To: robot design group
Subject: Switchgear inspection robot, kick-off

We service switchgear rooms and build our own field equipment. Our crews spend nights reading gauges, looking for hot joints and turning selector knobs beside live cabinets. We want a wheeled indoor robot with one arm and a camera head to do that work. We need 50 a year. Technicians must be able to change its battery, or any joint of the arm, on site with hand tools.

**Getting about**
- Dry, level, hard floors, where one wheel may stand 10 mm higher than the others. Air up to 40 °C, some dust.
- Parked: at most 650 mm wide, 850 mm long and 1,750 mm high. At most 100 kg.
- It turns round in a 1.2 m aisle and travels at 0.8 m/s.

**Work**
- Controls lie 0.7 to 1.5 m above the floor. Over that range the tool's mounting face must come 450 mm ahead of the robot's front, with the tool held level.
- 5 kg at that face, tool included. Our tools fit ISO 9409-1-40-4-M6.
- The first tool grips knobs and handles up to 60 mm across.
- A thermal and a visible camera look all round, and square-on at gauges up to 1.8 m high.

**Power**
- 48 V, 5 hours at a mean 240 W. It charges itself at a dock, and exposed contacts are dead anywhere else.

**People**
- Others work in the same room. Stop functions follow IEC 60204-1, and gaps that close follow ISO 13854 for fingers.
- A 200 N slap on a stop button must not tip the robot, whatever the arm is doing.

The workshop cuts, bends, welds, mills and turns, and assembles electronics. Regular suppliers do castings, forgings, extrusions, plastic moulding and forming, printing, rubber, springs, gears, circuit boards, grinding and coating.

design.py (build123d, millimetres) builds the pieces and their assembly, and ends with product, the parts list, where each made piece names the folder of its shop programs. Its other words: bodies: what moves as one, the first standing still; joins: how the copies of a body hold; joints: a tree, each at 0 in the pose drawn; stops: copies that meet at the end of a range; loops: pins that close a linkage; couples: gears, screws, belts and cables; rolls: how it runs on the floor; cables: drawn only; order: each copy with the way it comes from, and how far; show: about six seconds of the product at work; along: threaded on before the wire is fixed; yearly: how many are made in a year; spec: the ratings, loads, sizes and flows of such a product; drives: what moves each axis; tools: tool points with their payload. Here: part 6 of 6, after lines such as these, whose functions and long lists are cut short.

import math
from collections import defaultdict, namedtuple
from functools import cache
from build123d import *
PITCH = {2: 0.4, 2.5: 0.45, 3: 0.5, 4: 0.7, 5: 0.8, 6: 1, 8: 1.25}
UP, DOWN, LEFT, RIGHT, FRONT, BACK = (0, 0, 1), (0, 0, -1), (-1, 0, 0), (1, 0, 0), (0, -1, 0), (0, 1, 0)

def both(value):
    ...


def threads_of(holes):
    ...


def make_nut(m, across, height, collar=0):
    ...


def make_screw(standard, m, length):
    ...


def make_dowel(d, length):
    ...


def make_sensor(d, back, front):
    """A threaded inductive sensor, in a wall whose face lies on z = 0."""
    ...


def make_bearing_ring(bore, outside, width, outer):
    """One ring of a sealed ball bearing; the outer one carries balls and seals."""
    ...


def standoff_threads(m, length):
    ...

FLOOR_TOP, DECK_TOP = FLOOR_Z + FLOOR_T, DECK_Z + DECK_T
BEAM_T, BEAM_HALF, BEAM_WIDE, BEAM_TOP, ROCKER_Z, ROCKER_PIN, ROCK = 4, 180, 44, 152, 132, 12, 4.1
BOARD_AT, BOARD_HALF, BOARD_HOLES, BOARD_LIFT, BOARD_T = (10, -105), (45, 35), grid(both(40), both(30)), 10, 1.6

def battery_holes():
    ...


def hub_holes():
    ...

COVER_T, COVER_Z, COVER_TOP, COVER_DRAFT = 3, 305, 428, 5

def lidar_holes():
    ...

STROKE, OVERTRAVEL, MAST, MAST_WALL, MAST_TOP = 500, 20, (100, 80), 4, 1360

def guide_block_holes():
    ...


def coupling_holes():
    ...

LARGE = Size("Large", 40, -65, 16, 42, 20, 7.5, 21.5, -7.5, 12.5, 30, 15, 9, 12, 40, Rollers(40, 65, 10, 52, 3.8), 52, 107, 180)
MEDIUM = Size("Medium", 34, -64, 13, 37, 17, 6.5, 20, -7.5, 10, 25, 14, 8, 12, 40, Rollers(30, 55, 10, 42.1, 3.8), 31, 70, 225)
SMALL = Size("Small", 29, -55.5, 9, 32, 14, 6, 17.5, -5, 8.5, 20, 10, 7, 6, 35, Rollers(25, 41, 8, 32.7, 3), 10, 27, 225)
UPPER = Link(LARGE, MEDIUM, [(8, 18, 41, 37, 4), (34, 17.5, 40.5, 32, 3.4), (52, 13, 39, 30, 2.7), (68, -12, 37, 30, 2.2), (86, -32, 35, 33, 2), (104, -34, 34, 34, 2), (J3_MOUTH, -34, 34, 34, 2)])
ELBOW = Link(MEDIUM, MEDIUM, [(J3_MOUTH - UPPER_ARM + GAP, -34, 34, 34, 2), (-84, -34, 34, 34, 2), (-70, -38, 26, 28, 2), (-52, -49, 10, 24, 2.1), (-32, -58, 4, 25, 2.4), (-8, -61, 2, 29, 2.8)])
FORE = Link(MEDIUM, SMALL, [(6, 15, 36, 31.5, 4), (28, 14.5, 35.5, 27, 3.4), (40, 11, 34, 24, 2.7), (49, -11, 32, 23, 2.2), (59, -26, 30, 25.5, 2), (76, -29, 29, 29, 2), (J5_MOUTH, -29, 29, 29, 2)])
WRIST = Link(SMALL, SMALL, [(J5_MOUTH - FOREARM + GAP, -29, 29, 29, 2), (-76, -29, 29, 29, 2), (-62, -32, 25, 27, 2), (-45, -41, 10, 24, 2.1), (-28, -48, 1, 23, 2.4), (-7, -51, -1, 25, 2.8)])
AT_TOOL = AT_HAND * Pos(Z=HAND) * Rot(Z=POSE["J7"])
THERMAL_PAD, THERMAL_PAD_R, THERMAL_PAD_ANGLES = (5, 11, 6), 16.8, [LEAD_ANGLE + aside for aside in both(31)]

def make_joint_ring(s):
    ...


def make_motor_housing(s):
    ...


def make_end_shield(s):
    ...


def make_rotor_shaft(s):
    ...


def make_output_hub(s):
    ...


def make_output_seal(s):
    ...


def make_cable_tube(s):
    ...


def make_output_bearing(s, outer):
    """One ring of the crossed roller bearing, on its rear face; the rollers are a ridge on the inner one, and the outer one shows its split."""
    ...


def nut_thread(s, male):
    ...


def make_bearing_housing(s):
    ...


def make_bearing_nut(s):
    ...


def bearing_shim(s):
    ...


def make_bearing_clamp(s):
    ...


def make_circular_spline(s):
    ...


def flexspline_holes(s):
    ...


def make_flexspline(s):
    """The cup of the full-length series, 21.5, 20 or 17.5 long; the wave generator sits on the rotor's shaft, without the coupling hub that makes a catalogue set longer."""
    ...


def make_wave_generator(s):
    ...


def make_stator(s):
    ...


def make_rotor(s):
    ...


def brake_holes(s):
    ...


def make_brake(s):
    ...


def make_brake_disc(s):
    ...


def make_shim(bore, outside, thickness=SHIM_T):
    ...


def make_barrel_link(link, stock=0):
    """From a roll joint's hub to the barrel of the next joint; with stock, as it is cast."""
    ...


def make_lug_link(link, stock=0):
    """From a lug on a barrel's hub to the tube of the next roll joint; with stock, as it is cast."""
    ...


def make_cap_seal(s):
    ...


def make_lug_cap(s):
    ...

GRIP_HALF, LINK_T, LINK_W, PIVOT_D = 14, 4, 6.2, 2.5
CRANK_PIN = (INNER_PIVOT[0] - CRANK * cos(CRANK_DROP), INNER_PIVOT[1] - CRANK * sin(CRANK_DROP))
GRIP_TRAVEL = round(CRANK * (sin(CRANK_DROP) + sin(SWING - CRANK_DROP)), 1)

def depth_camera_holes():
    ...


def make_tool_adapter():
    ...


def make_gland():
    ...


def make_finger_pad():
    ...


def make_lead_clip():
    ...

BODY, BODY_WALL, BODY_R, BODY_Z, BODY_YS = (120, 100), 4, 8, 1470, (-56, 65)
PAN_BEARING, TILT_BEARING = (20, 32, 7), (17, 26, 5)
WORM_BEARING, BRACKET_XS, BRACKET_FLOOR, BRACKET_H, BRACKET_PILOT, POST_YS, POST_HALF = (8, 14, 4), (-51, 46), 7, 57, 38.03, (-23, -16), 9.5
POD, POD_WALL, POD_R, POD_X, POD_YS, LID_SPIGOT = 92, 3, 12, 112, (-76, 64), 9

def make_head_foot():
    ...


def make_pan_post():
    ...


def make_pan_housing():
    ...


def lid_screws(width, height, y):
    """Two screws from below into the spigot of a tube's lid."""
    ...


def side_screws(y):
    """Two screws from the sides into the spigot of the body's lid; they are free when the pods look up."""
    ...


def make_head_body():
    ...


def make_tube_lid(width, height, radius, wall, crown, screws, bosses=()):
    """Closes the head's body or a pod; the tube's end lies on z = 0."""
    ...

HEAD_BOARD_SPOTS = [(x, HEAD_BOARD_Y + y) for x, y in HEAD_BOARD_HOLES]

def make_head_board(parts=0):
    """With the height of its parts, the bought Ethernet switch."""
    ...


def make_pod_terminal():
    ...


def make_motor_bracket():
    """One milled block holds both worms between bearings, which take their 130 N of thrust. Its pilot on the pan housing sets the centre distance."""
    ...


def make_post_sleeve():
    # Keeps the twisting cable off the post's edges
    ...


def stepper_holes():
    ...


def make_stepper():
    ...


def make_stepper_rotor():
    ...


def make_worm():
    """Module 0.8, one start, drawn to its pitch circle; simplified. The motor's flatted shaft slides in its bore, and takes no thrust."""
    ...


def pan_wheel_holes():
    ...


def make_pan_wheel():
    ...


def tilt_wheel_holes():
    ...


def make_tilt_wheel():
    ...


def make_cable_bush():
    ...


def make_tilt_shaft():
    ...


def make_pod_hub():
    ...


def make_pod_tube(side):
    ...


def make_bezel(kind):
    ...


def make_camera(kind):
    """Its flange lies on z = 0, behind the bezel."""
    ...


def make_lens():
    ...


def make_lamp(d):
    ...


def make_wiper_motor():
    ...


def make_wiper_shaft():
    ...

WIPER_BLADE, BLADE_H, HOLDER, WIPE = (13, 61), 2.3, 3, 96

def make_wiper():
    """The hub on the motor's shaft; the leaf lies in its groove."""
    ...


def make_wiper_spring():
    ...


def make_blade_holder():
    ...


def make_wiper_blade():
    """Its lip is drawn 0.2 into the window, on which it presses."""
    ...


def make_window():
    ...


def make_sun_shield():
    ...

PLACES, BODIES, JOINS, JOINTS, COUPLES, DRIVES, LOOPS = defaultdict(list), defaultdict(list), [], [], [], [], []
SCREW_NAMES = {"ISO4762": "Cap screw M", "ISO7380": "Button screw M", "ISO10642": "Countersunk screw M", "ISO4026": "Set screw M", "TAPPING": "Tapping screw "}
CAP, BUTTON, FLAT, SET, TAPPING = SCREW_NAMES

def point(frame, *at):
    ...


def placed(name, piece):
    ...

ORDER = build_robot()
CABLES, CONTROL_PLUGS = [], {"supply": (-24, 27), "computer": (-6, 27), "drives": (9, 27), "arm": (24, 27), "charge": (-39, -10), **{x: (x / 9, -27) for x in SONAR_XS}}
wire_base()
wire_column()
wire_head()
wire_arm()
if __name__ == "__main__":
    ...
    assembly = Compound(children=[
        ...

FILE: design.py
        *placed("Finger pad", make_finger_pad()),  # Finger pad
        *placed("Finger pin", make_dowel(PIVOT_D, 14)),  # Finger pin
        *placed("Tool adapter", make_tool_adapter()),  # Tool adapter
        *placed("Tool dowel", make_dowel(6, 14)),  # Tool dowel
        *placed("Cable gland", make_gland()),  # Cable gland
        *placed("Lead clip", make_lead_clip()),  # Lead clip
        *placed("Cable bush", make_cable_bush()),  # Cable bush
        *placed("Forearm link", make_lug_link(FORE)),  # Forearm link
        *placed("Wrist link", make_barrel_link(WRIST)),  # Wrist link
        *placed("Small lug cap", make_lug_cap(SMALL)),  # Small lug cap
        *placed("Small cap seal", make_cap_seal(SMALL)),  # Small cap seal
        *placed("Upper arm link", make_lug_link(UPPER)),  # Upper arm link
        *placed("Medium motor housing", make_motor_housing(MEDIUM)),  # Medium motor housing
        *placed("Medium rotor shaft", make_rotor_shaft(MEDIUM)),  # Medium rotor shaft
        *placed("Medium stator", make_stator(MEDIUM)),  # Medium stator
        *placed("Medium rotor", make_rotor(MEDIUM)),  # Medium rotor
        *placed("Medium end shield", make_end_shield(MEDIUM)),  # Medium end shield
        *placed("Medium brake", make_brake(MEDIUM)),  # Medium brake
        *placed("Medium brake disc", make_brake_disc(MEDIUM)),  # Medium brake disc
        *placed("Medium circular spline", make_circular_spline(MEDIUM)),  # Medium circular spline
        *placed("Medium flexspline", make_flexspline(MEDIUM)),  # Medium flexspline
        *placed("Medium wave generator", make_wave_generator(MEDIUM)),  # Medium wave generator
        *placed("Medium output bearing outer ring", make_output_bearing(MEDIUM, True)),  # Medium output bearing outer ring
        *placed("Medium output bearing inner ring", make_output_bearing(MEDIUM, False)),  # Medium output bearing inner ring
        *placed("Medium bearing housing", make_bearing_housing(MEDIUM)),  # Medium bearing housing
        *placed("Medium bearing nut", make_bearing_nut(MEDIUM)),  # Medium bearing nut
        *placed("Medium bearing clamp", make_bearing_clamp(MEDIUM)),  # Medium bearing clamp
        *placed("Medium clamp shim", make_shim(*bearing_shim(MEDIUM))),  # Medium clamp shim
        *placed("Medium output seal", make_output_seal(MEDIUM)),  # Medium output seal
        *placed("Medium output hub", make_output_hub(MEDIUM)),  # Medium output hub
        *placed("Medium cable tube", make_cable_tube(MEDIUM)),  # Medium cable tube
        *placed("Medium joint ring", make_joint_ring(MEDIUM)),  # Medium joint ring
        *placed("Elbow link", make_barrel_link(ELBOW)),  # Elbow link
        *placed("Medium lug cap", make_lug_cap(MEDIUM)),  # Medium lug cap
        *placed("Medium cap seal", make_cap_seal(MEDIUM)),  # Medium cap seal
        *placed("Large lug cap", make_lug_cap(LARGE)),  # Large lug cap
        *placed("Large cap seal", make_cap_seal(LARGE)),  # Large cap seal
        *placed("Head foot", make_head_foot()),  # Head foot
        *placed("Pan post", make_pan_post()),  # Pan post
        *placed("Post sleeve", make_post_sleeve()),  # Post sleeve
        *placed("Motor bracket", make_motor_bracket()),  # Motor bracket
        *placed("Home sensor", make_sensor(5, 25, 0)),  # Home sensor
        *placed("Home sensor nut", make_nut(5, 7, 2.5)),  # Home sensor nut
        *placed("Worm bearing outer ring", make_bearing_ring(*WORM_BEARING, True)),  # Worm bearing outer ring
        *placed("Worm bearing inner ring", make_bearing_ring(*WORM_BEARING, False)),  # Worm bearing inner ring
        *placed("Stepper", make_stepper()),  # Stepper
        *placed("Stepper rotor", make_stepper_rotor()),  # Stepper rotor
        *placed("Pan worm", make_worm()),  # Pan worm
        *placed("Tilt worm", make_worm()),  # Tilt worm
        *placed("Head body", make_head_body()),  # Head body
        *placed("Pan housing", make_pan_housing()),  # Pan housing
        *placed("Pan bearing outer ring", make_bearing_ring(*PAN_BEARING, True)),  # Pan bearing outer ring
        *placed("Pan bearing inner ring", make_bearing_ring(*PAN_BEARING, False)),  # Pan bearing inner ring
        *placed("Tilt bearing outer ring", make_bearing_ring(*TILT_BEARING, True)),  # Tilt bearing outer ring
        *placed("Tilt bearing inner ring", make_bearing_ring(*TILT_BEARING, False)),  # Tilt bearing inner ring
        *placed("Pan worm wheel", make_pan_wheel()),  # Pan worm wheel
        *placed("Tilt worm wheel", make_tilt_wheel()),  # Tilt worm wheel
        *placed("Tilt shaft", make_tilt_shaft()),  # Tilt shaft
        *placed("Left pod tube", make_pod_tube(-1)),  # Left pod tube
        *placed("Pod hub", make_pod_hub()),  # Pod hub
        *placed("Thermal bezel", make_bezel("thermal")),  # Thermal bezel
        *placed("Thermal camera", make_camera("thermal")),  # Thermal camera
        *placed("Thermal lens", make_lens()),  # Thermal lens
        *placed("Pod terminal", make_pod_terminal()),  # Pod terminal
        *placed("Laser pointer", make_lamp(9)),  # Laser pointer
        *placed("Sun shield", make_sun_shield()),  # Sun shield
        *placed("Pod lid", make_tube_lid(POD, POD, POD_R, POD_WALL, 5, lid_screws(POD, POD, 0))),  # Pod lid
        *placed("Right pod tube", make_pod_tube(1)),  # Right pod tube
        *placed("Visible bezel", make_bezel("visible")),  # Visible bezel
        *placed("Visible camera", make_camera("visible")),  # Visible camera
        *placed("Visible lens", make_lens()),  # Visible lens
        *placed("Lamp", make_lamp(14)),  # Lamp
        *placed("Light sensor", make_lamp(7)),  # Light sensor
        *placed("Wiper motor", make_wiper_motor()),  # Wiper motor
        *placed("Wiper motor shaft", make_wiper_shaft()),  # Wiper motor shaft
        *placed("Camera window", make_window()),  # Camera window

        *placed("Wiper", make_wiper()),  # Wiper
        *placed("Wiper spring", make_wiper_spring()),  # Wiper spring
        *placed("Blade holder", make_blade_holder()),  # Blade holder
        *placed("Wiper blade", make_wiper_blade()),  # Wiper blade
        *placed("Head lid", make_tube_lid(*BODY, BODY_R, BODY_WALL, 9, side_screws(0), HEAD_BOARD_SPOTS)),  # Head lid
        *placed("Head board", make_head_board()),  # Head board
        *placed("Head switch", make_head_board(7)),  # Head switch
        *placed("Button screw M3x10", make_screw(BUTTON, 3, 10)),  # Button screw M3x10
        *placed("Button screw M3x12", make_screw(BUTTON, 3, 12)),  # Button screw M3x12
        *placed("Button screw M3x16", make_screw(BUTTON, 3, 16)),  # Button screw M3x16
        *placed("Button screw M3x5", make_screw(BUTTON, 3, 5)),  # Button screw M3x5
        *placed("Button screw M3x8", make_screw(BUTTON, 3, 8)),  # Button screw M3x8
        *placed("Button screw M4x10", make_screw(BUTTON, 4, 10)),  # Button screw M4x10
        *placed("Button screw M4x12", make_screw(BUTTON, 4, 12)),  # Button screw M4x12
        *placed("Button screw M4x6", make_screw(BUTTON, 4, 6)),  # Button screw M4x6
        *placed("Button screw M4x8", make_screw(BUTTON, 4, 8)),  # Button screw M4x8
        *placed("Button screw M5x20", make_screw(BUTTON, 5, 20)),  # Button screw M5x20
        *placed("Cap screw M2.5x35", make_screw(CAP, 2.5, 35)),  # Cap screw M2.5x35
        *placed("Cap screw M2.5x40", make_screw(CAP, 2.5, 40)),  # Cap screw M2.5x40
        *placed("Cap screw M2x10", make_screw(CAP, 2, 10)),  # Cap screw M2x10
        *placed("Cap screw M2x12", make_screw(CAP, 2, 12)),  # Cap screw M2x12
        *placed("Cap screw M2x20", make_screw(CAP, 2, 20)),  # Cap screw M2x20
        *placed("Cap screw M3x10", make_screw(CAP, 3, 10)),  # Cap screw M3x10
        *placed("Cap screw M3x12", make_screw(CAP, 3, 12)),  # Cap screw M3x12
        *placed("Cap screw M3x16", make_screw(CAP, 3, 16)),  # Cap screw M3x16
        *placed("Cap screw M3x6", make_screw(CAP, 3, 6)),  # Cap screw M3x6
        *placed("Cap screw M3x8", make_screw(CAP, 3, 8)),  # Cap screw M3x8
        *placed("Cap screw M4x10", make_screw(CAP, 4, 10)),  # Cap screw M4x10
        *placed("Cap screw M4x12", make_screw(CAP, 4, 12)),  # Cap screw M4x12
        *placed("Cap screw M4x16", make_screw(CAP, 4, 16)),  # Cap screw M4x16
        *placed("Cap screw M4x20", make_screw(CAP, 4, 20)),  # Cap screw M4x20
        *placed("Cap screw M4x25", make_screw(CAP, 4, 25)),  # Cap screw M4x25
        *placed("Cap screw M4x6", make_screw(CAP, 4, 6)),  # Cap screw M4x6
        *placed("Cap screw M4x8", make_screw(CAP, 4, 8)),  # Cap screw M4x8
        *placed("Cap screw M5x12", make_screw(CAP, 5, 12)),  # Cap screw M5x12
        *placed("Cap screw M5x16", make_screw(CAP, 5, 16)),  # Cap screw M5x16
        *placed("Cap screw M5x20", make_screw(CAP, 5, 20)),  # Cap screw M5x20
        *placed("Cap screw M5x40", make_screw(CAP, 5, 40)),  # Cap screw M5x40
        *placed("Cap screw M6x16", make_screw(CAP, 6, 16)),  # Cap screw M6x16
        *placed("Cap screw M6x20", make_screw(CAP, 6, 20)),  # Cap screw M6x20
        *placed("Cap screw M8x20", make_screw(CAP, 8, 20)),  # Cap screw M8x20
        *placed("Cap screw M8x50", make_screw(CAP, 8, 50)),  # Cap screw M8x50
        *placed("Countersunk screw M2.5x5", make_screw(FLAT, 2.5, 5)),  # Countersunk screw M2.5x5
        *placed("Countersunk screw M2.5x6", make_screw(FLAT, 2.5, 6)),  # Countersunk screw M2.5x6
        *placed("Countersunk screw M3x10", make_screw(FLAT, 3, 10)),  # Countersunk screw M3x10
        *placed("Countersunk screw M3x20", make_screw(FLAT, 3, 20)),  # Countersunk screw M3x20
        *placed("Countersunk screw M3x8", make_screw(FLAT, 3, 8)),  # Countersunk screw M3x8
        *placed("Countersunk screw M4x16", make_screw(FLAT, 4, 16)),  # Countersunk screw M4x16
        *placed("Countersunk screw M5x20", make_screw(FLAT, 5, 20)),  # Countersunk screw M5x20
        *placed("Countersunk screw M8x20", make_screw(FLAT, 8, 20)),  # Countersunk screw M8x20
        *placed("Set screw M4x6", make_screw(SET, 4, 6)),  # Set screw M4x6
        *placed("Set screw M5x8", make_screw(SET, 5, 8)),  # Set screw M5x8
        *placed("Tapping screw 2.2x4.5", make_screw(TAPPING, 2.2, 4.5)),  # Tapping screw 2.2x4.5
        *placed("Tapping screw 2.9x9.5", make_screw(TAPPING, 2.9, 9.5)),  # Tapping screw 2.9x9.5
        *placed("Tapping screw 3.5x13", make_screw(TAPPING, 3.5, 13)),  # Tapping screw 3.5x13
        *placed("Tapping screw 3.5x9.5", make_screw(TAPPING, 3.5, 9.5)),  # Tapping screw 3.5x9.5
    ])

# Material and finish of what the shop makes
MADE = {
    "Floor plate": ("mild steel S235", "#222326 paint"),
    "Cross plate": ("mild steel S235", "#222326 paint"),
    "Sill": ("mild steel S235", "#222326 paint"),
    "Side wall": ("mild steel S235", "#222326 paint"),
    "Nose plate": ("mild steel S235", "#222326 paint"),
    "Nose corner": ("steel DC01", "#222326 paint"),
    "Wheel trim": ("PA12", "#2c2c30 paint"),
    "Rim ring": ("aluminium 6061-T6", "bright aluminium"),
    "Axle block": ("aluminium 6061-T6", "aluminium"),
    "Axle cap": ("mild steel S235", "zinc steel"),
    "Castor beam": ("mild steel S235", "zinc steel"),
    "Beam hanger": ("mild steel S235", "zinc steel"),
    "Rocker pin": ("steel C45", "steel"),
    "Contact block": ("PA12", "black plastic"),
    "Charging strip": ("copper", "copper"),
    "Front panel": ("steel DC01", "#222326 paint"),
    "Bumper block": ("aluminium 6061-T6", "black paint"),
    "Bumper plate": ("aluminium 6061-T6", "bright aluminium"),
    "Bumper rail": ("mild steel S235", "#222326 paint"),
    "Sensor bar": ("PA12", "#222326 paint"),
    "Control board": ("FR4", "green"),
    "Deck plate": ("aluminium 6061-T6", "aluminium"),
    "Lift housing": ("aluminium 6061-T6", "aluminium"),
    "Bearing cap": ("mild steel S235", "zinc steel"),
    "Nut flange": ("aluminium 6061-T6", "aluminium"),
    "Screw guide": ("acetal (POM)", "white plastic"),
    "Mast foot": ("aluminium 6061-T6", "aluminium"),
    "Mast": ("aluminium 6063-T6", "aluminium"),
    "Left skirt": ("steel DC01", "#222326 paint"),
    "Left rear guard": ("PA12", "#222326 paint"),
    "Right skirt": ("steel DC01", "#222326 paint"),
    "Right rear guard": ("PA12", "#222326 paint"),
    "Rear door": ("mild steel S235", "#222326 paint"),
    "Base cover": ("ABS", "#f4492d paint"),
    "Front cover boss": ("PA12", "#8a2418 plastic"),
    "Middle cover boss": ("PA12", "#8a2418 plastic"),
    "Rear cover boss": ("PA12", "#8a2418 plastic"),
    "Deck rail": ("PA12", "#f4492d paint"),
    "Deck lid": ("aluminium 5052-H32", "#f4492d paint"),
    "Service lid": ("aluminium 5052-H32", "#f4492d paint"),
    "Pedestal": ("PA12", "#f4492d paint"),
    "Lidar seat": ("aluminium 6061-T6", "aluminium"),
    "Push tube": ("aluminium 6063-T6", "aluminium"),
    "Tube plug": ("aluminium 6061-T6", "aluminium"),
    "Mast cap": ("PA12", "black plastic"),
    "Stop block": ("aluminium 6061-T6", "aluminium"),
    "Stop lug": ("aluminium 6061-T6", "aluminium"),
    "Down flag": ("mild steel S235", "zinc steel"),
    "Carriage plate": ("aluminium 6061-T6", "aluminium"),
    "Arm mount": ("aluminium 6061-T6", "aluminium"),
    "Front rib": ("aluminium 6061-T6", "aluminium"),
    "Rear rib": ("aluminium 6061-T6", "aluminium"),
    "Top plate": ("aluminium 6061-T6", "aluminium"),
    "Gusset": ("aluminium 6061-T6", "aluminium"),
    "Arm foot": ("aluminium 6061-T6", "white paint"),
    "Left column shell": ("aluminium 5052-H32", "#f4492d paint"),
    "Right column shell": ("aluminium 5052-H32", "#f4492d paint"),
    "Column band": ("PA12", "#0d0d0f paint"),
    "Button console": ("PA12", "#0d0d0f paint"),
    "Upper panel": ("aluminium 5052-H32", "#f4492d paint"),
    "Column cap": ("PA12", "#0d0d0f paint"),
    "Left upper strip": ("aluminium 5052-H32", "#0d0d0f paint"),
    "Left lower strip": ("rubber EPDM", "#0d0d0f rubber"),
    "Right upper strip": ("aluminium 5052-H32", "#0d0d0f paint"),
    "Right lower strip": ("rubber EPDM", "#0d0d0f rubber"),
    "Arm boss": ("PA12", "#0d0d0f paint"),
    "Large motor housing": ("aluminium 6061-T6", "aluminium"),
    "Large rotor shaft": ("alloy steel 42CrMo4", "steel"),
    "Large end shield": ("aluminium 6061-T6", "aluminium"),
    "Large output hub": ("aluminium 7075-T6", "aluminium"),
    "Large bearing housing": ("aluminium 7075-T6", "aluminium"),
    "Large bearing nut": ("stainless steel 303", "stainless steel"),
    "Large bearing clamp": ("alloy steel 42CrMo4", "steel"),
    "Large cable tube": ("stainless steel 304", "stainless steel"),
    "Lead bridge": ("PA12", "black plastic"),
    "Plug shelf": ("PA12", "black plastic"),
    "Power driver board": ("FR4", "green"),
    "Large joint ring": ("rubber EPDM", "black rubber"),
    "Shoulder link": ("aluminium A356", "white paint"),
    "Hand link": ("aluminium A356", "white paint"),
    "Small motor housing": ("aluminium 6061-T6", "aluminium"),
    "Small rotor shaft": ("alloy steel 42CrMo4", "steel"),
    "Small end shield": ("aluminium 6061-T6", "aluminium"),
    "Small output hub": ("aluminium 7075-T6", "aluminium"),
    "Small bearing housing": ("aluminium 7075-T6", "aluminium"),
    "Small bearing nut": ("stainless steel 303", "stainless steel"),
    "Small bearing clamp": ("alloy steel 42CrMo4", "steel"),
    "Small cable tube": ("stainless steel 304", "stainless steel"),
    "Driver board": ("FR4", "green"),
    "Small joint ring": ("rubber EPDM", "black rubber"),
    "Tool flange": ("aluminium 6061-T6", "bright aluminium"),
    "Camera clamp": ("aluminium 6061-T6", "bright aluminium"),
    "Gripper front half": ("aluminium 6061-T6", "#222326 anodised aluminium"),
    "Crosshead": ("PA12", "black plastic"),
    "Inner link": ("aluminium 6061-T6", "#222326 anodised aluminium"),
    "Outer link": ("aluminium 6061-T6", "#222326 anodised aluminium"),
    "Gripper rear half": ("aluminium 6061-T6", "#222326 anodised aluminium"),
    "Finger": ("PA12", "#222326 plastic"),
    "Finger pad": ("rubber NBR", "black rubber"),
    "Tool adapter": ("aluminium 6061-T6", "bright aluminium"),
    "Lead clip": ("stainless steel 304", "stainless steel"),
    "Forearm link": ("aluminium A356", "white paint"),
    "Wrist link": ("aluminium A356", "white paint"),
    "Small lug cap": ("acetal (POM)", "#0d0d0f plastic"),
    "Upper arm link": ("aluminium A356", "white paint"),
    "Medium motor housing": ("aluminium 6061-T6", "aluminium"),
    "Medium rotor shaft": ("alloy steel 42CrMo4", "steel"),
    "Medium end shield": ("aluminium 6061-T6", "aluminium"),
    "Medium output hub": ("aluminium 7075-T6", "aluminium"),
    "Medium bearing housing": ("aluminium 7075-T6", "aluminium"),
    "Medium bearing nut": ("stainless steel 303", "stainless steel"),
    "Medium bearing clamp": ("alloy steel 42CrMo4", "steel"),
    "Medium cable tube": ("stainless steel 304", "stainless steel"),
    "Medium joint ring": ("rubber EPDM", "black rubber"),
    "Elbow link": ("aluminium A356", "white paint"),
    "Medium lug cap": ("acetal (POM)", "#0d0d0f plastic"),
    "Large lug cap": ("acetal (POM)", "#0d0d0f plastic"),
    "Head foot": ("aluminium 6061-T6", "white paint"),
    "Pan post": ("aluminium 7075-T6", "aluminium"),
    "Post sleeve": ("PA12", "black plastic"),
    "Motor bracket": ("aluminium 6061-T6", "aluminium"),
    "Head body": ("aluminium 6063-T6", "white paint"),
    "Pan housing": ("aluminium 6061-T6", "white paint"),
    "Tilt shaft": ("stainless steel 304", "stainless steel"),
    "Left pod tube": ("aluminium 6063-T6", "white paint"),
    "Pod hub": ("aluminium 6061-T6", "aluminium"),
    "Thermal bezel": ("aluminium 6061-T6", "#0d0d0f anodised aluminium"),
    "Sun shield": ("aluminium 5052-H32", "white paint"),
    "Pod lid": ("PA12", "white paint"),
    "Right pod tube": ("aluminium 6063-T6", "white paint"),
    "Visible bezel": ("aluminium 6061-T6", "#0d0d0f anodised aluminium"),
    "Wiper": ("PA12", "#b4b6b8 paint"),
    "Wiper spring": ("stainless spring steel 301", "stainless steel"),
    "Blade holder": ("aluminium 6061-T6", "bright aluminium"),
    "Head lid": ("PA12", "white paint"),
    "Head board": ("FR4", "green"),
}
MADE_WITH = {
    "Wiper spring": {"flexible": True},
    **{f"{s.name} bearing {part}": {"threads": [nut_thread(s, part == "nut")]} for s in (LARGE, MEDIUM, SMALL) for part in ("housing", "nut")},
}
BOUGHT = {
    "Weld nut M5": {"bought": "hexagon weld nut DIN 929 M5", "finish": "#222326 paint", "material": "mild steel", "grams": 2.5, "threads": [{"male": False, "d": 5, "pitch": PITCH[5], "from": [0, 0, 0], "to": [0, 0, 4]}]},
    "Weld nut M4": {"bought": "hexagon weld nut DIN 929 M4", "finish": "#222326 paint", "material": "mild steel", "grams": 1.5, "threads": [{"male": False, "d": 4, "pitch": PITCH[4], "from": [0, 0, 0], "to": [0, 0, 3.5]}]},
    "Grommet": {"bought": "open rubber grommet for a 22 mm hole in 4 mm plate", "finish": "black rubber", "material": "rubber", "grams": 2},
    "Nose grommet": {"bought": "open rubber grommet for a 14 mm hole in 3 mm plate", "finish": "black rubber", "material": "rubber", "grams": 1},
    "Hub motor stator": {"bought": "hub servo motor wheel, 10.5 inch, 48 V 250 W, 8 N m, with encoder and 5 N m holding brake", "finish": "steel", "material": "steel and copper", "grams": 1700},
    "Hub motor rotor": {"bought": "hub servo motor wheel, 10.5 inch, 48 V 250 W, 8 N m, with encoder and 5 N m holding brake", "finish": "#c8242c paint", "material": "aluminium", "grams": 900, "threads": threads_of(hub_holes())},
    "Hub motor cover": {"bought": "hub servo motor wheel, 10.5 inch, 48 V 250 W, 8 N m, with encoder and 5 N m holding brake", "finish": "black paint", "material": "aluminium", "grams": 400},
    "Tyre": {"bought": "hub servo motor wheel, 10.5 inch, 48 V 250 W, 8 N m, with encoder and 5 N m holding brake", "finish": "#1c1c1f rubber", "material": "rubber", "grams": 900},
    "Castor plate": {"bought": "swivel castor with plate, 75 mm polyurethane, 70 kg", "finish": "zinc steel", "material": "steel", "grams": 130},
    "Castor fork": {"bought": "swivel castor with plate, 75 mm polyurethane, 70 kg", "finish": "zinc steel", "material": "steel", "grams": 170},
    "Castor wheel": {"bought": "swivel castor with plate, 75 mm polyurethane, 70 kg", "finish": "dark grey plastic", "material": "polyurethane", "grams": 110},
    "Nylon nut M6": {"bought": "ISO7040 M6", "finish": "zinc steel"},
    "Pin clip": {"bought": "DIN6799 9", "finish": "blackened steel"},
    "Safety edge": {"bought": "safety edge 30 x 30 with contact strip, cut to length", "finish": "#24252b rubber", "material": "rubber", "grams": 330},
    "Bumper cap": {"bought": "end cap for safety edge 30 x 30", "finish": "#24252b rubber", "material": "rubber", "grams": 10},
    "Ultrasonic sensor": {"bought": "ultrasonic distance sensor 22 mm, 5 V", "finish": "#2c2d31 plastic", "grams": 12},
    "Computer": {"bought": "fanless computer 12 V 45 W, with CAN, RS-485, USB 3 and Ethernet", "finish": "dark grey paint", "grams": 1300},
    "Wheel driver": {"bought": "dual hub servo driver 48 V, 2 x 15 A, CAN with terminator, with quick-stop input, encoder repeat and brake outputs", "finish": "black paint", "grams": 450},
    "Lift driver": {"bought": "servo driver 48 V 10 A, CAN, with quick-stop, direction-enable, jog and limit inputs, braking resistor and brake output", "finish": "black paint", "grams": 300},
    "Contactor": {"bought": "DC contactor 48 V 60 A, coil 12 V", "finish": "black plastic", "grams": 200},
    "Charge relay": {"bought": "charge relay 58 V 20 A, normally open, with blocking diode, coil 12 V 1.5 W", "finish": "black plastic", "grams": 110},
    "Board standoff": {"bought": "hexagon standoff M3 x 10, male and female", "finish": "brass", "material": "brass", "grams": 2, "threads": standoff_threads(3, BOARD_LIFT)},
    "Deck grommet": {"bought": "open rubber grommet for a 22 mm hole in 10 mm plate", "finish": "black rubber", "material": "rubber", "grams": 2},
    "Thrust bearing outer ring": {"bought": "angular contact ball bearing 7001, 12 x 28 x 8", "finish": "bright steel", "material": "bearing steel", "grams": 15},
    "Thrust bearing inner ring": {"bought": "angular contact ball bearing 7001, 12 x 28 x 8", "finish": "bright steel", "material": "bearing steel", "grams": 8},
    "Ball screw": {"bought": "ball screw and nut 16 x 5, thread 615 long, machined ends with keyway, nut with lubricator", "finish": "bright steel", "material": "bearing steel", "grams": 960, "threads": [{"male": True, "d": 12, "pitch": 1, "from": [0, 0, -15], "to": [0, 0, -36]}]},
    "Ball nut": {"bought": "ball screw and nut 16 x 5, thread 615 long, machined ends with keyway, nut with lubricator", "finish": "bright steel", "material": "bearing steel", "grams": 220},
    "Lock nut": {"bought": "bearing lock nut M12 x 1", "finish": "blackened steel", "material": "steel", "grams": 15, "threads": [{"male": False, "d": 12, "pitch": 1, "from": [0, 0, 0], "to": [0, 0, -8]}]},
    "Key": {"bought": "parallel key DIN 6885 A, 3 x 3 x 10", "finish": "steel", "material": "steel", "grams": 0.7},
    "Coupling": {"bought": "jaw coupling 30 x 40, bores 10 and 14 with keyways and set screws", "finish": "aluminium", "material": "aluminium", "grams": 55, "threads": threads_of(coupling_holes())},
    "Lift motor": {"bought": "servo motor 60 mm, 48 V 200 W, 0.64 N m, keyed shaft, absolute encoder and brake", "finish": "black paint", "grams": 1200},
    "Lift motor rotor": {"bought": "servo motor 60 mm, 48 V 200 W, 0.64 N m, keyed shaft, absolute encoder and brake", "finish": "steel", "material": "steel", "grams": 300},
    "Battery": {"bought": "lithium iron phosphate battery pack 48 V 25 Ah with 30 A fuse, management board with RS-485, protection and thermistor", "finish": "#2a4a8a paint", "grams": 12000, "threads": threads_of(battery_holes())},
    "Arm converter": {"bought": "DC converter 48 V to 24 V 25 A, fused, with enable input", "finish": "aluminium", "grams": 650},
    "Shunt regulator": {"bought": "shunt regulator with braking resistor, clamps at 26.5 V, 50 W, 350 W for 2 s", "finish": "aluminium", "grams": 200},
    "Logic converter": {"bought": "DC converter 48 V to 12 V 15 A, fused", "finish": "aluminium", "grams": 280},
    "Safety relay": {"bought": "configurable two-channel safety relay 12 V, 12 inputs, with speed monitor, 8 instant or delayed outputs, and manual reset", "finish": "yellow plastic", "grams": 200},
    "Router": {"bought": "wireless router with Ethernet switch, 12 V 6 W", "finish": "dark grey paint", "grams": 220},
    "Fuse block": {"bought": "split-bus blade fuse block 58 V, 3 and 6 ways, with return bars", "finish": "black plastic", "grams": 120},
    "Lid standoff": {"bought": "hexagon standoff M3 x 45, male and female", "finish": "brass", "material": "brass", "grams": 8, "threads": standoff_threads(3, COVER_TOP - COVER_T - DECK_TOP)},
    "Key switch": {"bought": "two-pole battery isolator switch 22 mm, 48 V 32 A", "finish": "black plastic", "grams": 70, "threads": [{"male": True, "d": 22, "pitch": 1, "from": [0, 0, 0], "to": [0, 0, -12]}]},
    "Switch nut": {"bought": "panel nut M22 x 1", "finish": "black plastic", "material": "PA6", "grams": 4, "threads": [{"male": False, "d": 22, "pitch": 1, "from": [0, 0, 0], "to": [0, 0, -6]}]},
    "Stop button": {"bought": "emergency stop button 22 mm, twist release, 2 NC", "finish": "red plastic", "grams": 55, "threads": [{"male": True, "d": 22, "pitch": 1, "from": [0, 0, 0], "to": [0, 0, -12]}]},
    "Lid grommet": {"bought": "open rubber grommet for a 22 mm hole in 3 mm plate", "finish": "black rubber", "material": "rubber", "grams": 2},
    "Lidar base": {"bought": "16-line lidar 100 x 104, 12 V 12 W, Ethernet", "finish": "#a9abae aluminium", "grams": 350, "threads": threads_of(lidar_holes())},
    "Lidar window": {"bought": "16-line lidar 100 x 104, 12 V 12 W, Ethernet", "finish": "#0b0c0c plastic", "grams": 520},
    "Lidar top": {"bought": "16-line lidar 100 x 104, 12 V 12 W, Ethernet", "finish": "#8b888e aluminium", "grams": 130},
    "Guide block": {"bought": "profile rail carriage 15, standard, with wipers", "finish": "ground steel", "material": "bearing steel", "grams": 180, "threads": threads_of(guide_block_holes())},
    "Limit sensor": {"bought": "inductive limit sensor M8 x 1, 2 mm on all metals, normally open, 10 to 30 V", "finish": "nickel", "grams": 12, "threads": [{"male": True, "d": 8, "pitch": 1, "from": [0, 0, 8], "to": [0, 0, -8]}]},
    "Down sensor": {"bought": "inductive sensor M8 x 1, 2 mm, normally open, PNP, 10 to 30 V", "finish": "nickel", "grams": 10, "threads": [{"male": True, "d": 8, "pitch": 1, "from": [0, 0, 8], "to": [0, 0, -8]}]},
    "Trunk grommet": {"bought": "open rubber grommet for a 28 mm hole in 4 mm plate", "finish": "black rubber", "material": "rubber", "grams": 3},
    "Sensor nut": {"bought": "thin hexagon nut M8 x 1 for sensors", "finish": "nickel", "material": "brass", "grams": 3, "threads": [{"male": False, "d": 8, "pitch": 1, "from": [0, 0, 0], "to": [0, 0, 4]}]},
    "Buffer": {"bought": "self-adhesive polyurethane rubber buffer 20 x 18, 90 Shore A, 450 N/mm", "finish": "black rubber", "material": "rubber", "grams": 6},
    "Cable duct": {"bought": "self-adhesive mini trunking 16 x 16, cut to length", "finish": "grey plastic", "material": "PVC", "grams": 45},
    "Fixed chain end": {"bought": "side bracket of an energy chain 15 x 20, radius 38, 560 long", "finish": "black plastic", "material": "PA6", "grams": 8},
    "Moving chain end": {"bought": "flange bracket of an energy chain 15 x 20, radius 38, 560 long", "finish": "black plastic", "material": "PA6", "grams": 6},
    "Foot dowel": {"bought": "ISO2338 5x16", "finish": "bright steel"},
    "Carriage grommet": {"bought": "open rubber grommet for a 22 mm hole in 8 mm plate", "finish": "black rubber", "material": "rubber", "grams": 2},
    "Rib grommet": {"bought": "open rubber grommet for an 18.3 mm hole in 8 mm plate", "finish": "black rubber", "material": "rubber", "grams": 1.5},
    "Guide rail": {"bought": "profile rail 15, 900 long", "finish": "ground steel", "material": "bearing steel", "grams": 1300},
    "Left rim edge": {"bought": "self-adhesive safety edge 12 x 25 with contact strip, 14 mm overtravel, cut to length", "finish": "#f4492d rubber", "material": "rubber", "grams": 90},
    "Reset button": {"bought": "push button 22 mm, 1 NO", "finish": "blue plastic", "grams": 30, "threads": [{"male": True, "d": 22, "pitch": 1, "from": [0, 0, 0], "to": [0, 0, -12]}]},
    "Raise button": {"bought": "push button 22 mm, 2 NO, hold to run", "finish": "white plastic", "grams": 30, "threads": [{"male": True, "d": 22, "pitch": 1, "from": [0, 0, 0], "to": [0, 0, -12]}]},
    "Right rim edge": {"bought": "self-adhesive safety edge 12 x 25 with contact strip, 14 mm overtravel, cut to length", "finish": "#f4492d rubber", "material": "rubber", "grams": 90},
    "Aerial": {"bought": "self-adhesive blade aerial 2.4 and 5 GHz", "finish": "#0d0d0f plastic", "grams": 25},
    "Rotor bearing outer ring": {"bought": "sealed thin ball bearing 6702-2RS, 15 x 21 x 4", "finish": "bright steel", "material": "bearing steel", "grams": 2},
    "Rotor bearing inner ring": {"bought": "sealed thin ball bearing 6702-2RS, 15 x 21 x 4", "finish": "bright steel", "material": "bearing steel", "grams": 1.4},
    "Large stator": {"bought": "frameless torque motor 60 x 15, bore 33, 24 V, 0.7 N m", "finish": "copper", "material": "laminated silicon steel and copper", "grams": 165},
    "Large rotor": {"bought": "frameless torque motor 60 x 15, bore 33, 24 V, 0.7 N m", "finish": "nickel", "material": "steel ring with neodymium magnets", "grams": 52},
    "Large brake": {"bought": "slim spring-applied brake 0.9 N m, 24 V, bore 14", "finish": "blackened steel", "material": "steel", "grams": 75, "threads": threads_of(brake_holes(LARGE))},
    "Large brake disc": {"bought": "slim spring-applied brake 0.9 N m, 24 V, bore 14", "finish": "grey steel", "material": "steel", "grams": 20},
    "Large circular spline": {"bought": "strain wave reducer, full-length cup component set 20, high torque, 100 to 1, 52 N m", "finish": "grey steel", "material": "cast iron", "grams": 84},
    "Large flexspline": {"bought": "strain wave reducer, full-length cup component set 20, high torque, 100 to 1, 52 N m", "finish": "bright steel", "material": "alloy steel", "grams": 58, "threads": threads_of(flexspline_holes(LARGE))},
    "Large wave generator": {"bought": "strain wave reducer, full-length cup component set 20, high torque, 100 to 1, 52 N m", "finish": "bright steel", "material": "bearing steel", "grams": 58},
    "Large output bearing outer ring": {"bought": "crossed roller bearing 40 x 65 x 10, split outer ring, 10.6 kN", "finish": "ground steel", "material": "bearing steel", "grams": 92.7},
    "Large output bearing inner ring": {"bought": "crossed roller bearing 40 x 65 x 10, split outer ring, 10.6 kN", "finish": "ground steel", "material": "bearing steel", "grams": 67.3},
    "Large output seal": {"bought": "O-ring 46 x 1, NBR 70", "finish": "black rubber", "material": "rubber", "grams": 0.1},
    "Rotor code ring": {"bought": "outer target ring 26, bore 14, for a dual inductive encoder", "finish": "green plastic", "material": "etched laminate on aluminium", "grams": 3},
    "Output code ring": {"bought": "inner target ring 18.6, bore 10, for a dual inductive encoder", "finish": "green plastic", "material": "etched laminate on aluminium", "grams": 1},
    "Encoder head": {"bought": "read head 28 of a dual absolute inductive encoder for hollow joints, 17 bit, 6000 rpm, with stored turn count, SPI, 3.3 V", "finish": "green plastic", "grams": 2},
    "Tube bush": {"bought": "flanged polymer plain bearing 10 x 12 x 3 with cable lip", "finish": "grey plastic", "material": "PA6", "grams": 0.2},
    "Rotor shim": {"bought": "shim ring 14 x 20 x 0.5, steel, DIN 988", "finish": "steel", "material": "steel strip, cold rolled", "grams": 0.6},
    "Output shim": {"bought": "shim ring 10 x 16 x 0.5, steel, DIN 988", "finish": "steel", "material": "steel strip, cold rolled", "grams": 0.5},
    **{f"{s.name} clamp shim": {"bought": "precision shim ring {} x {} x {}, stainless steel, in steps of 0.01".format(*bearing_shim(s)), "finish": "stainless steel", "material": "stainless spring steel 301", "grams": grams} for s, grams in ((LARGE, 0.4), (MEDIUM, 0.3), (SMALL, 0.2))},
    "Thermal pad": {"bought": "self-adhesive thermal pad {} x {}, free thickness {}, soft, insulating, low bleed, 8 W/m K".format(*THERMAL_PAD), "finish": "grey rubber", "material": "silicone rubber", "grams": 1},
    "Board spacer": {"bought": "turned brass round spacer M2 x 5, plain, outside 4, length within 0.05", "finish": "brass", "material": "brass", "grams": 0.5},
    **{name: {"bought": "braided polyester lacing tape 0.8 x 0.2, for cables", "finish": "white plastic", "material": "polyester cord", "grams": 0.01, "flexible": True} for name in ("Lead tie", "Wrist lead tie")},
    "Camera link": {"bought": "USB 3 repeater, USB-C socket to a 2.8 x 1.5 micro-coaxial plug, 5 V 0.9 A", "finish": "black plastic", "grams": 3},
    "Spline dowel": {"bought": "ISO2338 3x10", "finish": "bright steel"},
    "Hub dowel": {"bought": "ISO2338 3x16", "finish": "bright steel"},
    "Hub diamond pin": {"bought": "dowel pin ISO 8734 3 m6 x 16, hardened and ground, with a diamond end 5.5 long", "finish": "bright steel", "material": "steel", "grams": 0.8},
    "Lug dowel": {"bought": "ISO2338 3x8", "finish": "bright steel"},
    "Tool dowel": {"bought": "ISO2338 6x14", "finish": "bright steel"},
    "Bus plug": {"bought": "keyed in-line plug and socket, 2 poles of 30 A and 2 signal poles, in a self-adhesive holder", "finish": "yellow plastic", "material": "PA6", "grams": 3},
    "Fused plug": {"bought": "keyed in-line plug and socket, 2 power and 2 signal poles, with 10 A fuse, in a self-adhesive holder", "finish": "yellow plastic", "material": "PA6", "grams": 3},
    "Wrist plug": {"bought": "keyed in-line plug and socket, 2 poles of 10 A and 2 signal poles, in a self-adhesive holder", "finish": "yellow plastic", "material": "PA6", "grams": 1},
    "Small stator": {"bought": "frameless torque motor 40 x 10, bore 20, 24 V, 0.14 N m", "finish": "copper", "material": "laminated silicon steel and copper", "grams": 52},
    "Small rotor": {"bought": "frameless torque motor 40 x 10, bore 20, 24 V, 0.14 N m", "finish": "nickel", "material": "steel ring with neodymium magnets", "grams": 18},
    "Small brake": {"bought": "slim spring-applied brake 0.2 N m, 24 V, bore 14", "finish": "blackened steel", "material": "steel", "grams": 28, "threads": threads_of(brake_holes(SMALL))},
    "Small brake disc": {"bought": "slim spring-applied brake 0.2 N m, 24 V, bore 14", "finish": "grey steel", "material": "steel", "grams": 9},
    "Small circular spline": {"bought": "strain wave reducer, full-length cup component set 14, high torque, 100 to 1, 10 N m", "finish": "grey steel", "material": "cast iron", "grams": 38},
    "Small flexspline": {"bought": "strain wave reducer, full-length cup component set 14, high torque, 100 to 1, 10 N m", "finish": "bright steel", "material": "alloy steel", "grams": 27, "threads": threads_of(flexspline_holes(SMALL))},
    "Small wave generator": {"bought": "strain wave reducer, full-length cup component set 14, high torque, 100 to 1, 10 N m", "finish": "bright steel", "material": "bearing steel", "grams": 19},
    "Small output bearing outer ring": {"bought": "crossed roller bearing 25 x 41 x 8, split outer ring, 3.83 kN", "finish": "ground steel", "material": "bearing steel", "grams": 29},
    "Small output bearing inner ring": {"bought": "crossed roller bearing 25 x 41 x 8, split outer ring, 3.83 kN", "finish": "ground steel", "material": "bearing steel", "grams": 21},
    "Small output seal": {"bought": "O-ring 28 x 1, NBR 70", "finish": "black rubber", "material": "rubber", "grams": 0.1},
    "Depth camera": {"bought": "stereo depth camera 90 x 25 x 25, USB 5 V", "finish": "#dcdddf aluminium", "grams": 72, "threads": threads_of(depth_camera_holes())},
    "Finger actuator": {"bought": "micro linear servo actuator 24 V, 80 N, stroke 20, self-locking, CAN with terminator", "finish": "dark grey plastic", "grams": 26},
    "Finger actuator rod": {"bought": "micro linear servo actuator 24 V, 80 N, stroke 20, self-locking, CAN with terminator", "finish": "steel", "material": "steel", "grams": 4, "threads": [{"male": True, "d": 4, "pitch": -0.7, "from": [0, 0, CRANK_PIN[1] - 4.5], "to": [0, 0, CRANK_PIN[1] + 4]}]},
    "Crank pin": {"bought": "ISO2338 2.5x12", "finish": "bright steel"},
    "Pivot pin": {"bought": "ISO2338 2.5x28", "finish": "bright steel"},
    "Finger pin": {"bought": "ISO2338 2.5x14", "finish": "bright steel"},
    "Cable bush": {"bought": "nylon cable bush for a 9 mm hole", "finish": "black plastic", "material": "PA6", "grams": 0.2},
    "Cable gland": {"bought": "cable gland M8, nickel-plated brass", "finish": "nickel", "material": "brass", "grams": 5, "threads": [{"male": True, "d": 8, "pitch": PITCH[8], "from": [0, 0, 0], "to": [0, 0, -5]}]},
    "Small cap seal": {"bought": "O-ring 43 x 1, NBR 70", "finish": "black rubber", "material": "rubber", "grams": 0.2},
    "Medium stator": {"bought": "frameless torque motor 50 x 14, bore 26.5, 24 V, 0.42 N m", "finish": "copper", "material": "laminated silicon steel and copper", "grams": 112},
    "Medium rotor": {"bought": "frameless torque motor 50 x 14, bore 26.5, 24 V, 0.42 N m", "finish": "nickel", "material": "steel ring with neodymium magnets", "grams": 38},
    "Medium brake": {"bought": "slim spring-applied brake 0.6 N m, 24 V, bore 14", "finish": "blackened steel", "material": "steel", "grams": 48, "threads": threads_of(brake_holes(MEDIUM))},
    "Medium brake disc": {"bought": "slim spring-applied brake 0.6 N m, 24 V, bore 14", "finish": "grey steel", "material": "steel", "grams": 14},
    "Medium circular spline": {"bought": "strain wave reducer, full-length cup component set 17, high torque, 100 to 1, 31 N m", "finish": "grey steel", "material": "cast iron", "grams": 57},
    "Medium flexspline": {"bought": "strain wave reducer, full-length cup component set 17, high torque, 100 to 1, 31 N m", "finish": "bright steel", "material": "alloy steel", "grams": 42, "threads": threads_of(flexspline_holes(MEDIUM))},
    "Medium wave generator": {"bought": "strain wave reducer, full-length cup component set 17, high torque, 100 to 1, 31 N m", "finish": "bright steel", "material": "bearing steel", "grams": 35},
    "Medium output bearing outer ring": {"bought": "crossed roller bearing 30 x 55 x 10, split outer ring, 8.36 kN", "finish": "ground steel", "material": "bearing steel", "grams": 70.7},
    "Medium output bearing inner ring": {"bought": "crossed roller bearing 30 x 55 x 10, split outer ring, 8.36 kN", "finish": "ground steel", "material": "bearing steel", "grams": 49.3},
    "Medium output seal": {"bought": "O-ring 36 x 1, NBR 70", "finish": "black rubber", "material": "rubber", "grams": 0.1},
    "Medium cap seal": {"bought": "O-ring 53 x 1, NBR 70", "finish": "black rubber", "material": "rubber", "grams": 0.2},
    "Large cap seal": {"bought": "O-ring 65 x 1, NBR 70", "finish": "black rubber", "material": "rubber", "grams": 0.2},
    "Stepper": {"bought": "stepper motor NEMA 14, 28 long, shaft 5 x 20 with flat, 12 V, 0.12 N m, with step and direction driver and encoder", "finish": "black paint", "grams": 110, "threads": threads_of(stepper_holes())},
    "Stepper rotor": {"bought": "stepper motor NEMA 14, 28 long, shaft 5 x 20 with flat, 12 V, 0.12 N m, with step and direction driver and encoder", "finish": "steel", "material": "steel", "grams": 30},
    "Pan worm": {"bought": "worm reducer set for pan, module 0.8, 50 to 1, steel worm and bronze wheel", "finish": "bright steel", "material": "steel", "grams": 22},
    "Tilt worm": {"bought": "worm reducer set for tilt, module 0.8, 50 to 1, steel worm and bronze wheel", "finish": "bright steel", "material": "steel", "grams": 22},
    "Worm bearing outer ring": {"bought": "ball bearing MR148-ZZ, 8 x 14 x 4", "finish": "bright steel", "material": "bearing steel", "grams": 1.3},
    "Worm bearing inner ring": {"bought": "ball bearing MR148-ZZ, 8 x 14 x 4", "finish": "bright steel", "material": "bearing steel", "grams": 0.8},
    "Home sensor": {"bought": "inductive home sensor M5 x 0.5, 1.5 mm on all metals, NPN, 10 to 30 V", "finish": "nickel", "grams": 4, "threads": [{"male": True, "d": 5, "pitch": 0.5, "from": [0, 0, 0], "to": [0, 0, -22]}]},
    "Home sensor nut": {"bought": "thin hexagon nut M5 x 0.5 for sensors", "finish": "nickel", "material": "brass", "grams": 0.5, "threads": [{"male": False, "d": 5, "pitch": 0.5, "from": [0, 0, 0], "to": [0, 0, 2.5]}]},
    "Head switch": {"bought": "three-port Ethernet switch module, 12 V 1 W, with 5 A supply terminals and outputs", "finish": "green plastic", "grams": 28},
    "Pod terminal": {"bought": "self-adhesive plug strip, 12 poles", "finish": "white plastic", "material": "PA6", "grams": 3},
    "Pan bearing outer ring": {"bought": "BEARING 6804", "finish": "bright steel"},
    "Pan bearing inner ring": {"bought": "BEARING 6804", "finish": "bright steel"},
    "Tilt bearing outer ring": {"bought": "BEARING 6803", "finish": "bright steel"},
    "Tilt bearing inner ring": {"bought": "BEARING 6803", "finish": "bright steel"},
    "Pan worm wheel": {"bought": "worm reducer set for pan, module 0.8, 50 to 1, steel worm and bronze wheel", "finish": "bronze", "material": "bronze", "grams": 95, "threads": threads_of(pan_wheel_holes())},
    "Tilt worm wheel": {"bought": "worm reducer set for tilt, module 0.8, 50 to 1, steel worm and bronze wheel", "finish": "bronze", "material": "bronze", "grams": 95, "threads": threads_of(tilt_wheel_holes())},
    "Thermal camera": {"bought": "thermal network camera module 640 x 512, Ethernet, 12 V 3 W", "finish": "black paint", "grams": 170},
    "Thermal lens": {"bought": "germanium window 28", "finish": "#8fa56a glass", "material": "glass", "grams": 8},
    "Laser pointer": {"bought": "laser pointer module 9 mm, class 2, 12 V", "finish": "#7a6a70 plastic", "grams": 3},
    "Visible camera": {"bought": "zoom network camera block 25 x, Ethernet, with RS-485 port for pan and tilt, 12 V 5 W", "finish": "black paint", "grams": 260},
    "Visible lens": {"bought": "coated glass window 28", "finish": "#15181c glass", "material": "glass", "grams": 4},
    "Lamp": {"bought": "LED lamp module 14 mm, 12 V 1 W", "finish": "#d8d8d0 plastic", "grams": 3},
    "Light sensor": {"bought": "light sensor module 7 mm, 12 V", "finish": "white plastic", "grams": 1},
    "Wiper motor": {"bought": "planetary gear motor 10 mm, 12 V, 0.08 N m, with encoder", "finish": "steel", "grams": 14},
    "Wiper motor shaft": {"bought": "planetary gear motor 10 mm, 12 V, 0.08 N m, with encoder", "finish": "steel", "material": "steel", "grams": 2},
    "Camera window": {"bought": "toughened glass window 38 x 2", "finish": "clear", "material": "glass", "grams": 6},
    "Wiper blade": {"bought": "rubber wiper blade, cut to 48", "finish": "black rubber", "material": "rubber", "grams": 0.5},
    **{name: {"bought": f"{standard} {name.split()[-1]}", "finish": "zinc steel" if standard in (CAP, FLAT) else "stainless steel"} for name in PLACES for standard, start in SCREW_NAMES.items() if name.startswith(start)},
}


def depth(one):
    """How many joints lie between this one and the base."""
    return sum(1 + depth(other) for other in JOINTS if other["moves"] == one["on"])


product = {
    "name": "Indoor switchgear robot with one seven-axis arm",
    "yearly": 50,
    "pieces": {**{name: {"folder": name.lower().replace(" ", "_"), "material": material, "finish": finish, **MADE_WITH.get(name, {})} for name, (material, finish) in MADE.items()}, **BOUGHT},
    "bodies": dict(BODIES),
    "joins": JOINS,
    # Each arm joint has its whole range; the controller keeps the folded arm off the column and itself
    "joints": sorted(JOINTS, key=depth),
    "stops": [
        {"joint": "lift", "at": 0, "between": ["Top plate-1", "Buffer-2"]},
        {"joint": "lift", "at": STROKE + OVERTRAVEL, "between": ["Stop lug-1", "Buffer-1"]},
        *[{"joint": "rocker", "at": at, "between": ["Castor beam-1", "Floor plate-1"]} for at in both(ROCK)],
    ],
    "loops": LOOPS,
    "couples": COUPLES,
    "drives": DRIVES,
    # The axle is the front tipping line: 16 degrees or 2.8 m/s2 parked, and 6.3 degrees or 1.1 m/s2 with 5 kg at full reach and the lift up, so it works on level floors.
    # No stop brakes harder than that: the ramp is 0.9 m/s2, and the wheels' spring brakes alone give 2 x 5 N m / 0.135 m / 89 kg = 0.83 m/s2.
    # With the lift up, 0.15 m/s is 0.011 J/kg against the 0.04 that tip it. The lidar slows it to that speed near things, and the arm's pull is limited to 30 N, where 52 would lift the castors.
    # The column's stop button faces up, between axle and castors, so a blow on it only presses the wheels down. The reset and raise buttons take 5 N, where 39 would lift the castors.
    "tools": [{"on": "Tool flange-1", "at": point(AT_TOOL, 0, 0, 0), "payload_kg": 5}],
    "rolls": {"along": FRONT, "wheels": [["left wheel", "Tyre-1"], ["right wheel", "Tyre-2"], ["left castor", "Castor wheel-1"], ["right castor", "Castor wheel-2"]]},
    "cables": CABLES,
    "order": ORDER,
    "show": [
        {"move": {"roll": 400, "pan": 50, "tilt": -15, "wiper": WIPE}, "seconds": 1.2},
        {"move": {"lift": 350, "pan": -25, "tilt": 25, "wiper": 0, "J1": 15, "J2": -60, "J3": 25, "J4": 45, "J5": -30, "J6": -90, "grip": GRIP_TRAVEL}, "seconds": 1.6},
        {"move": {"pan": 0, "J1": 0, "J2": -85, "J3": 0, "J4": 65, "J5": 0, "J6": -84}, "seconds": 0.8},
        {"move": {"grip": 4}, "seconds": 0.4},
        {"move": {"J7": 90}, "seconds": 0.6},
        {"move": {"grip": GRIP_TRAVEL}, "seconds": 0.3},
        {"move": {"lift": 0, "tilt": 0, "J2": 0, "J4": 0, "J6": 0, "J7": 0, "grip": 0}, "seconds": 1.5},
    ],
    "spec": {"grams": 80000, "size": [553, 757, 1573], "volts": 48, "watts": 240, "run_hours": 5},
}
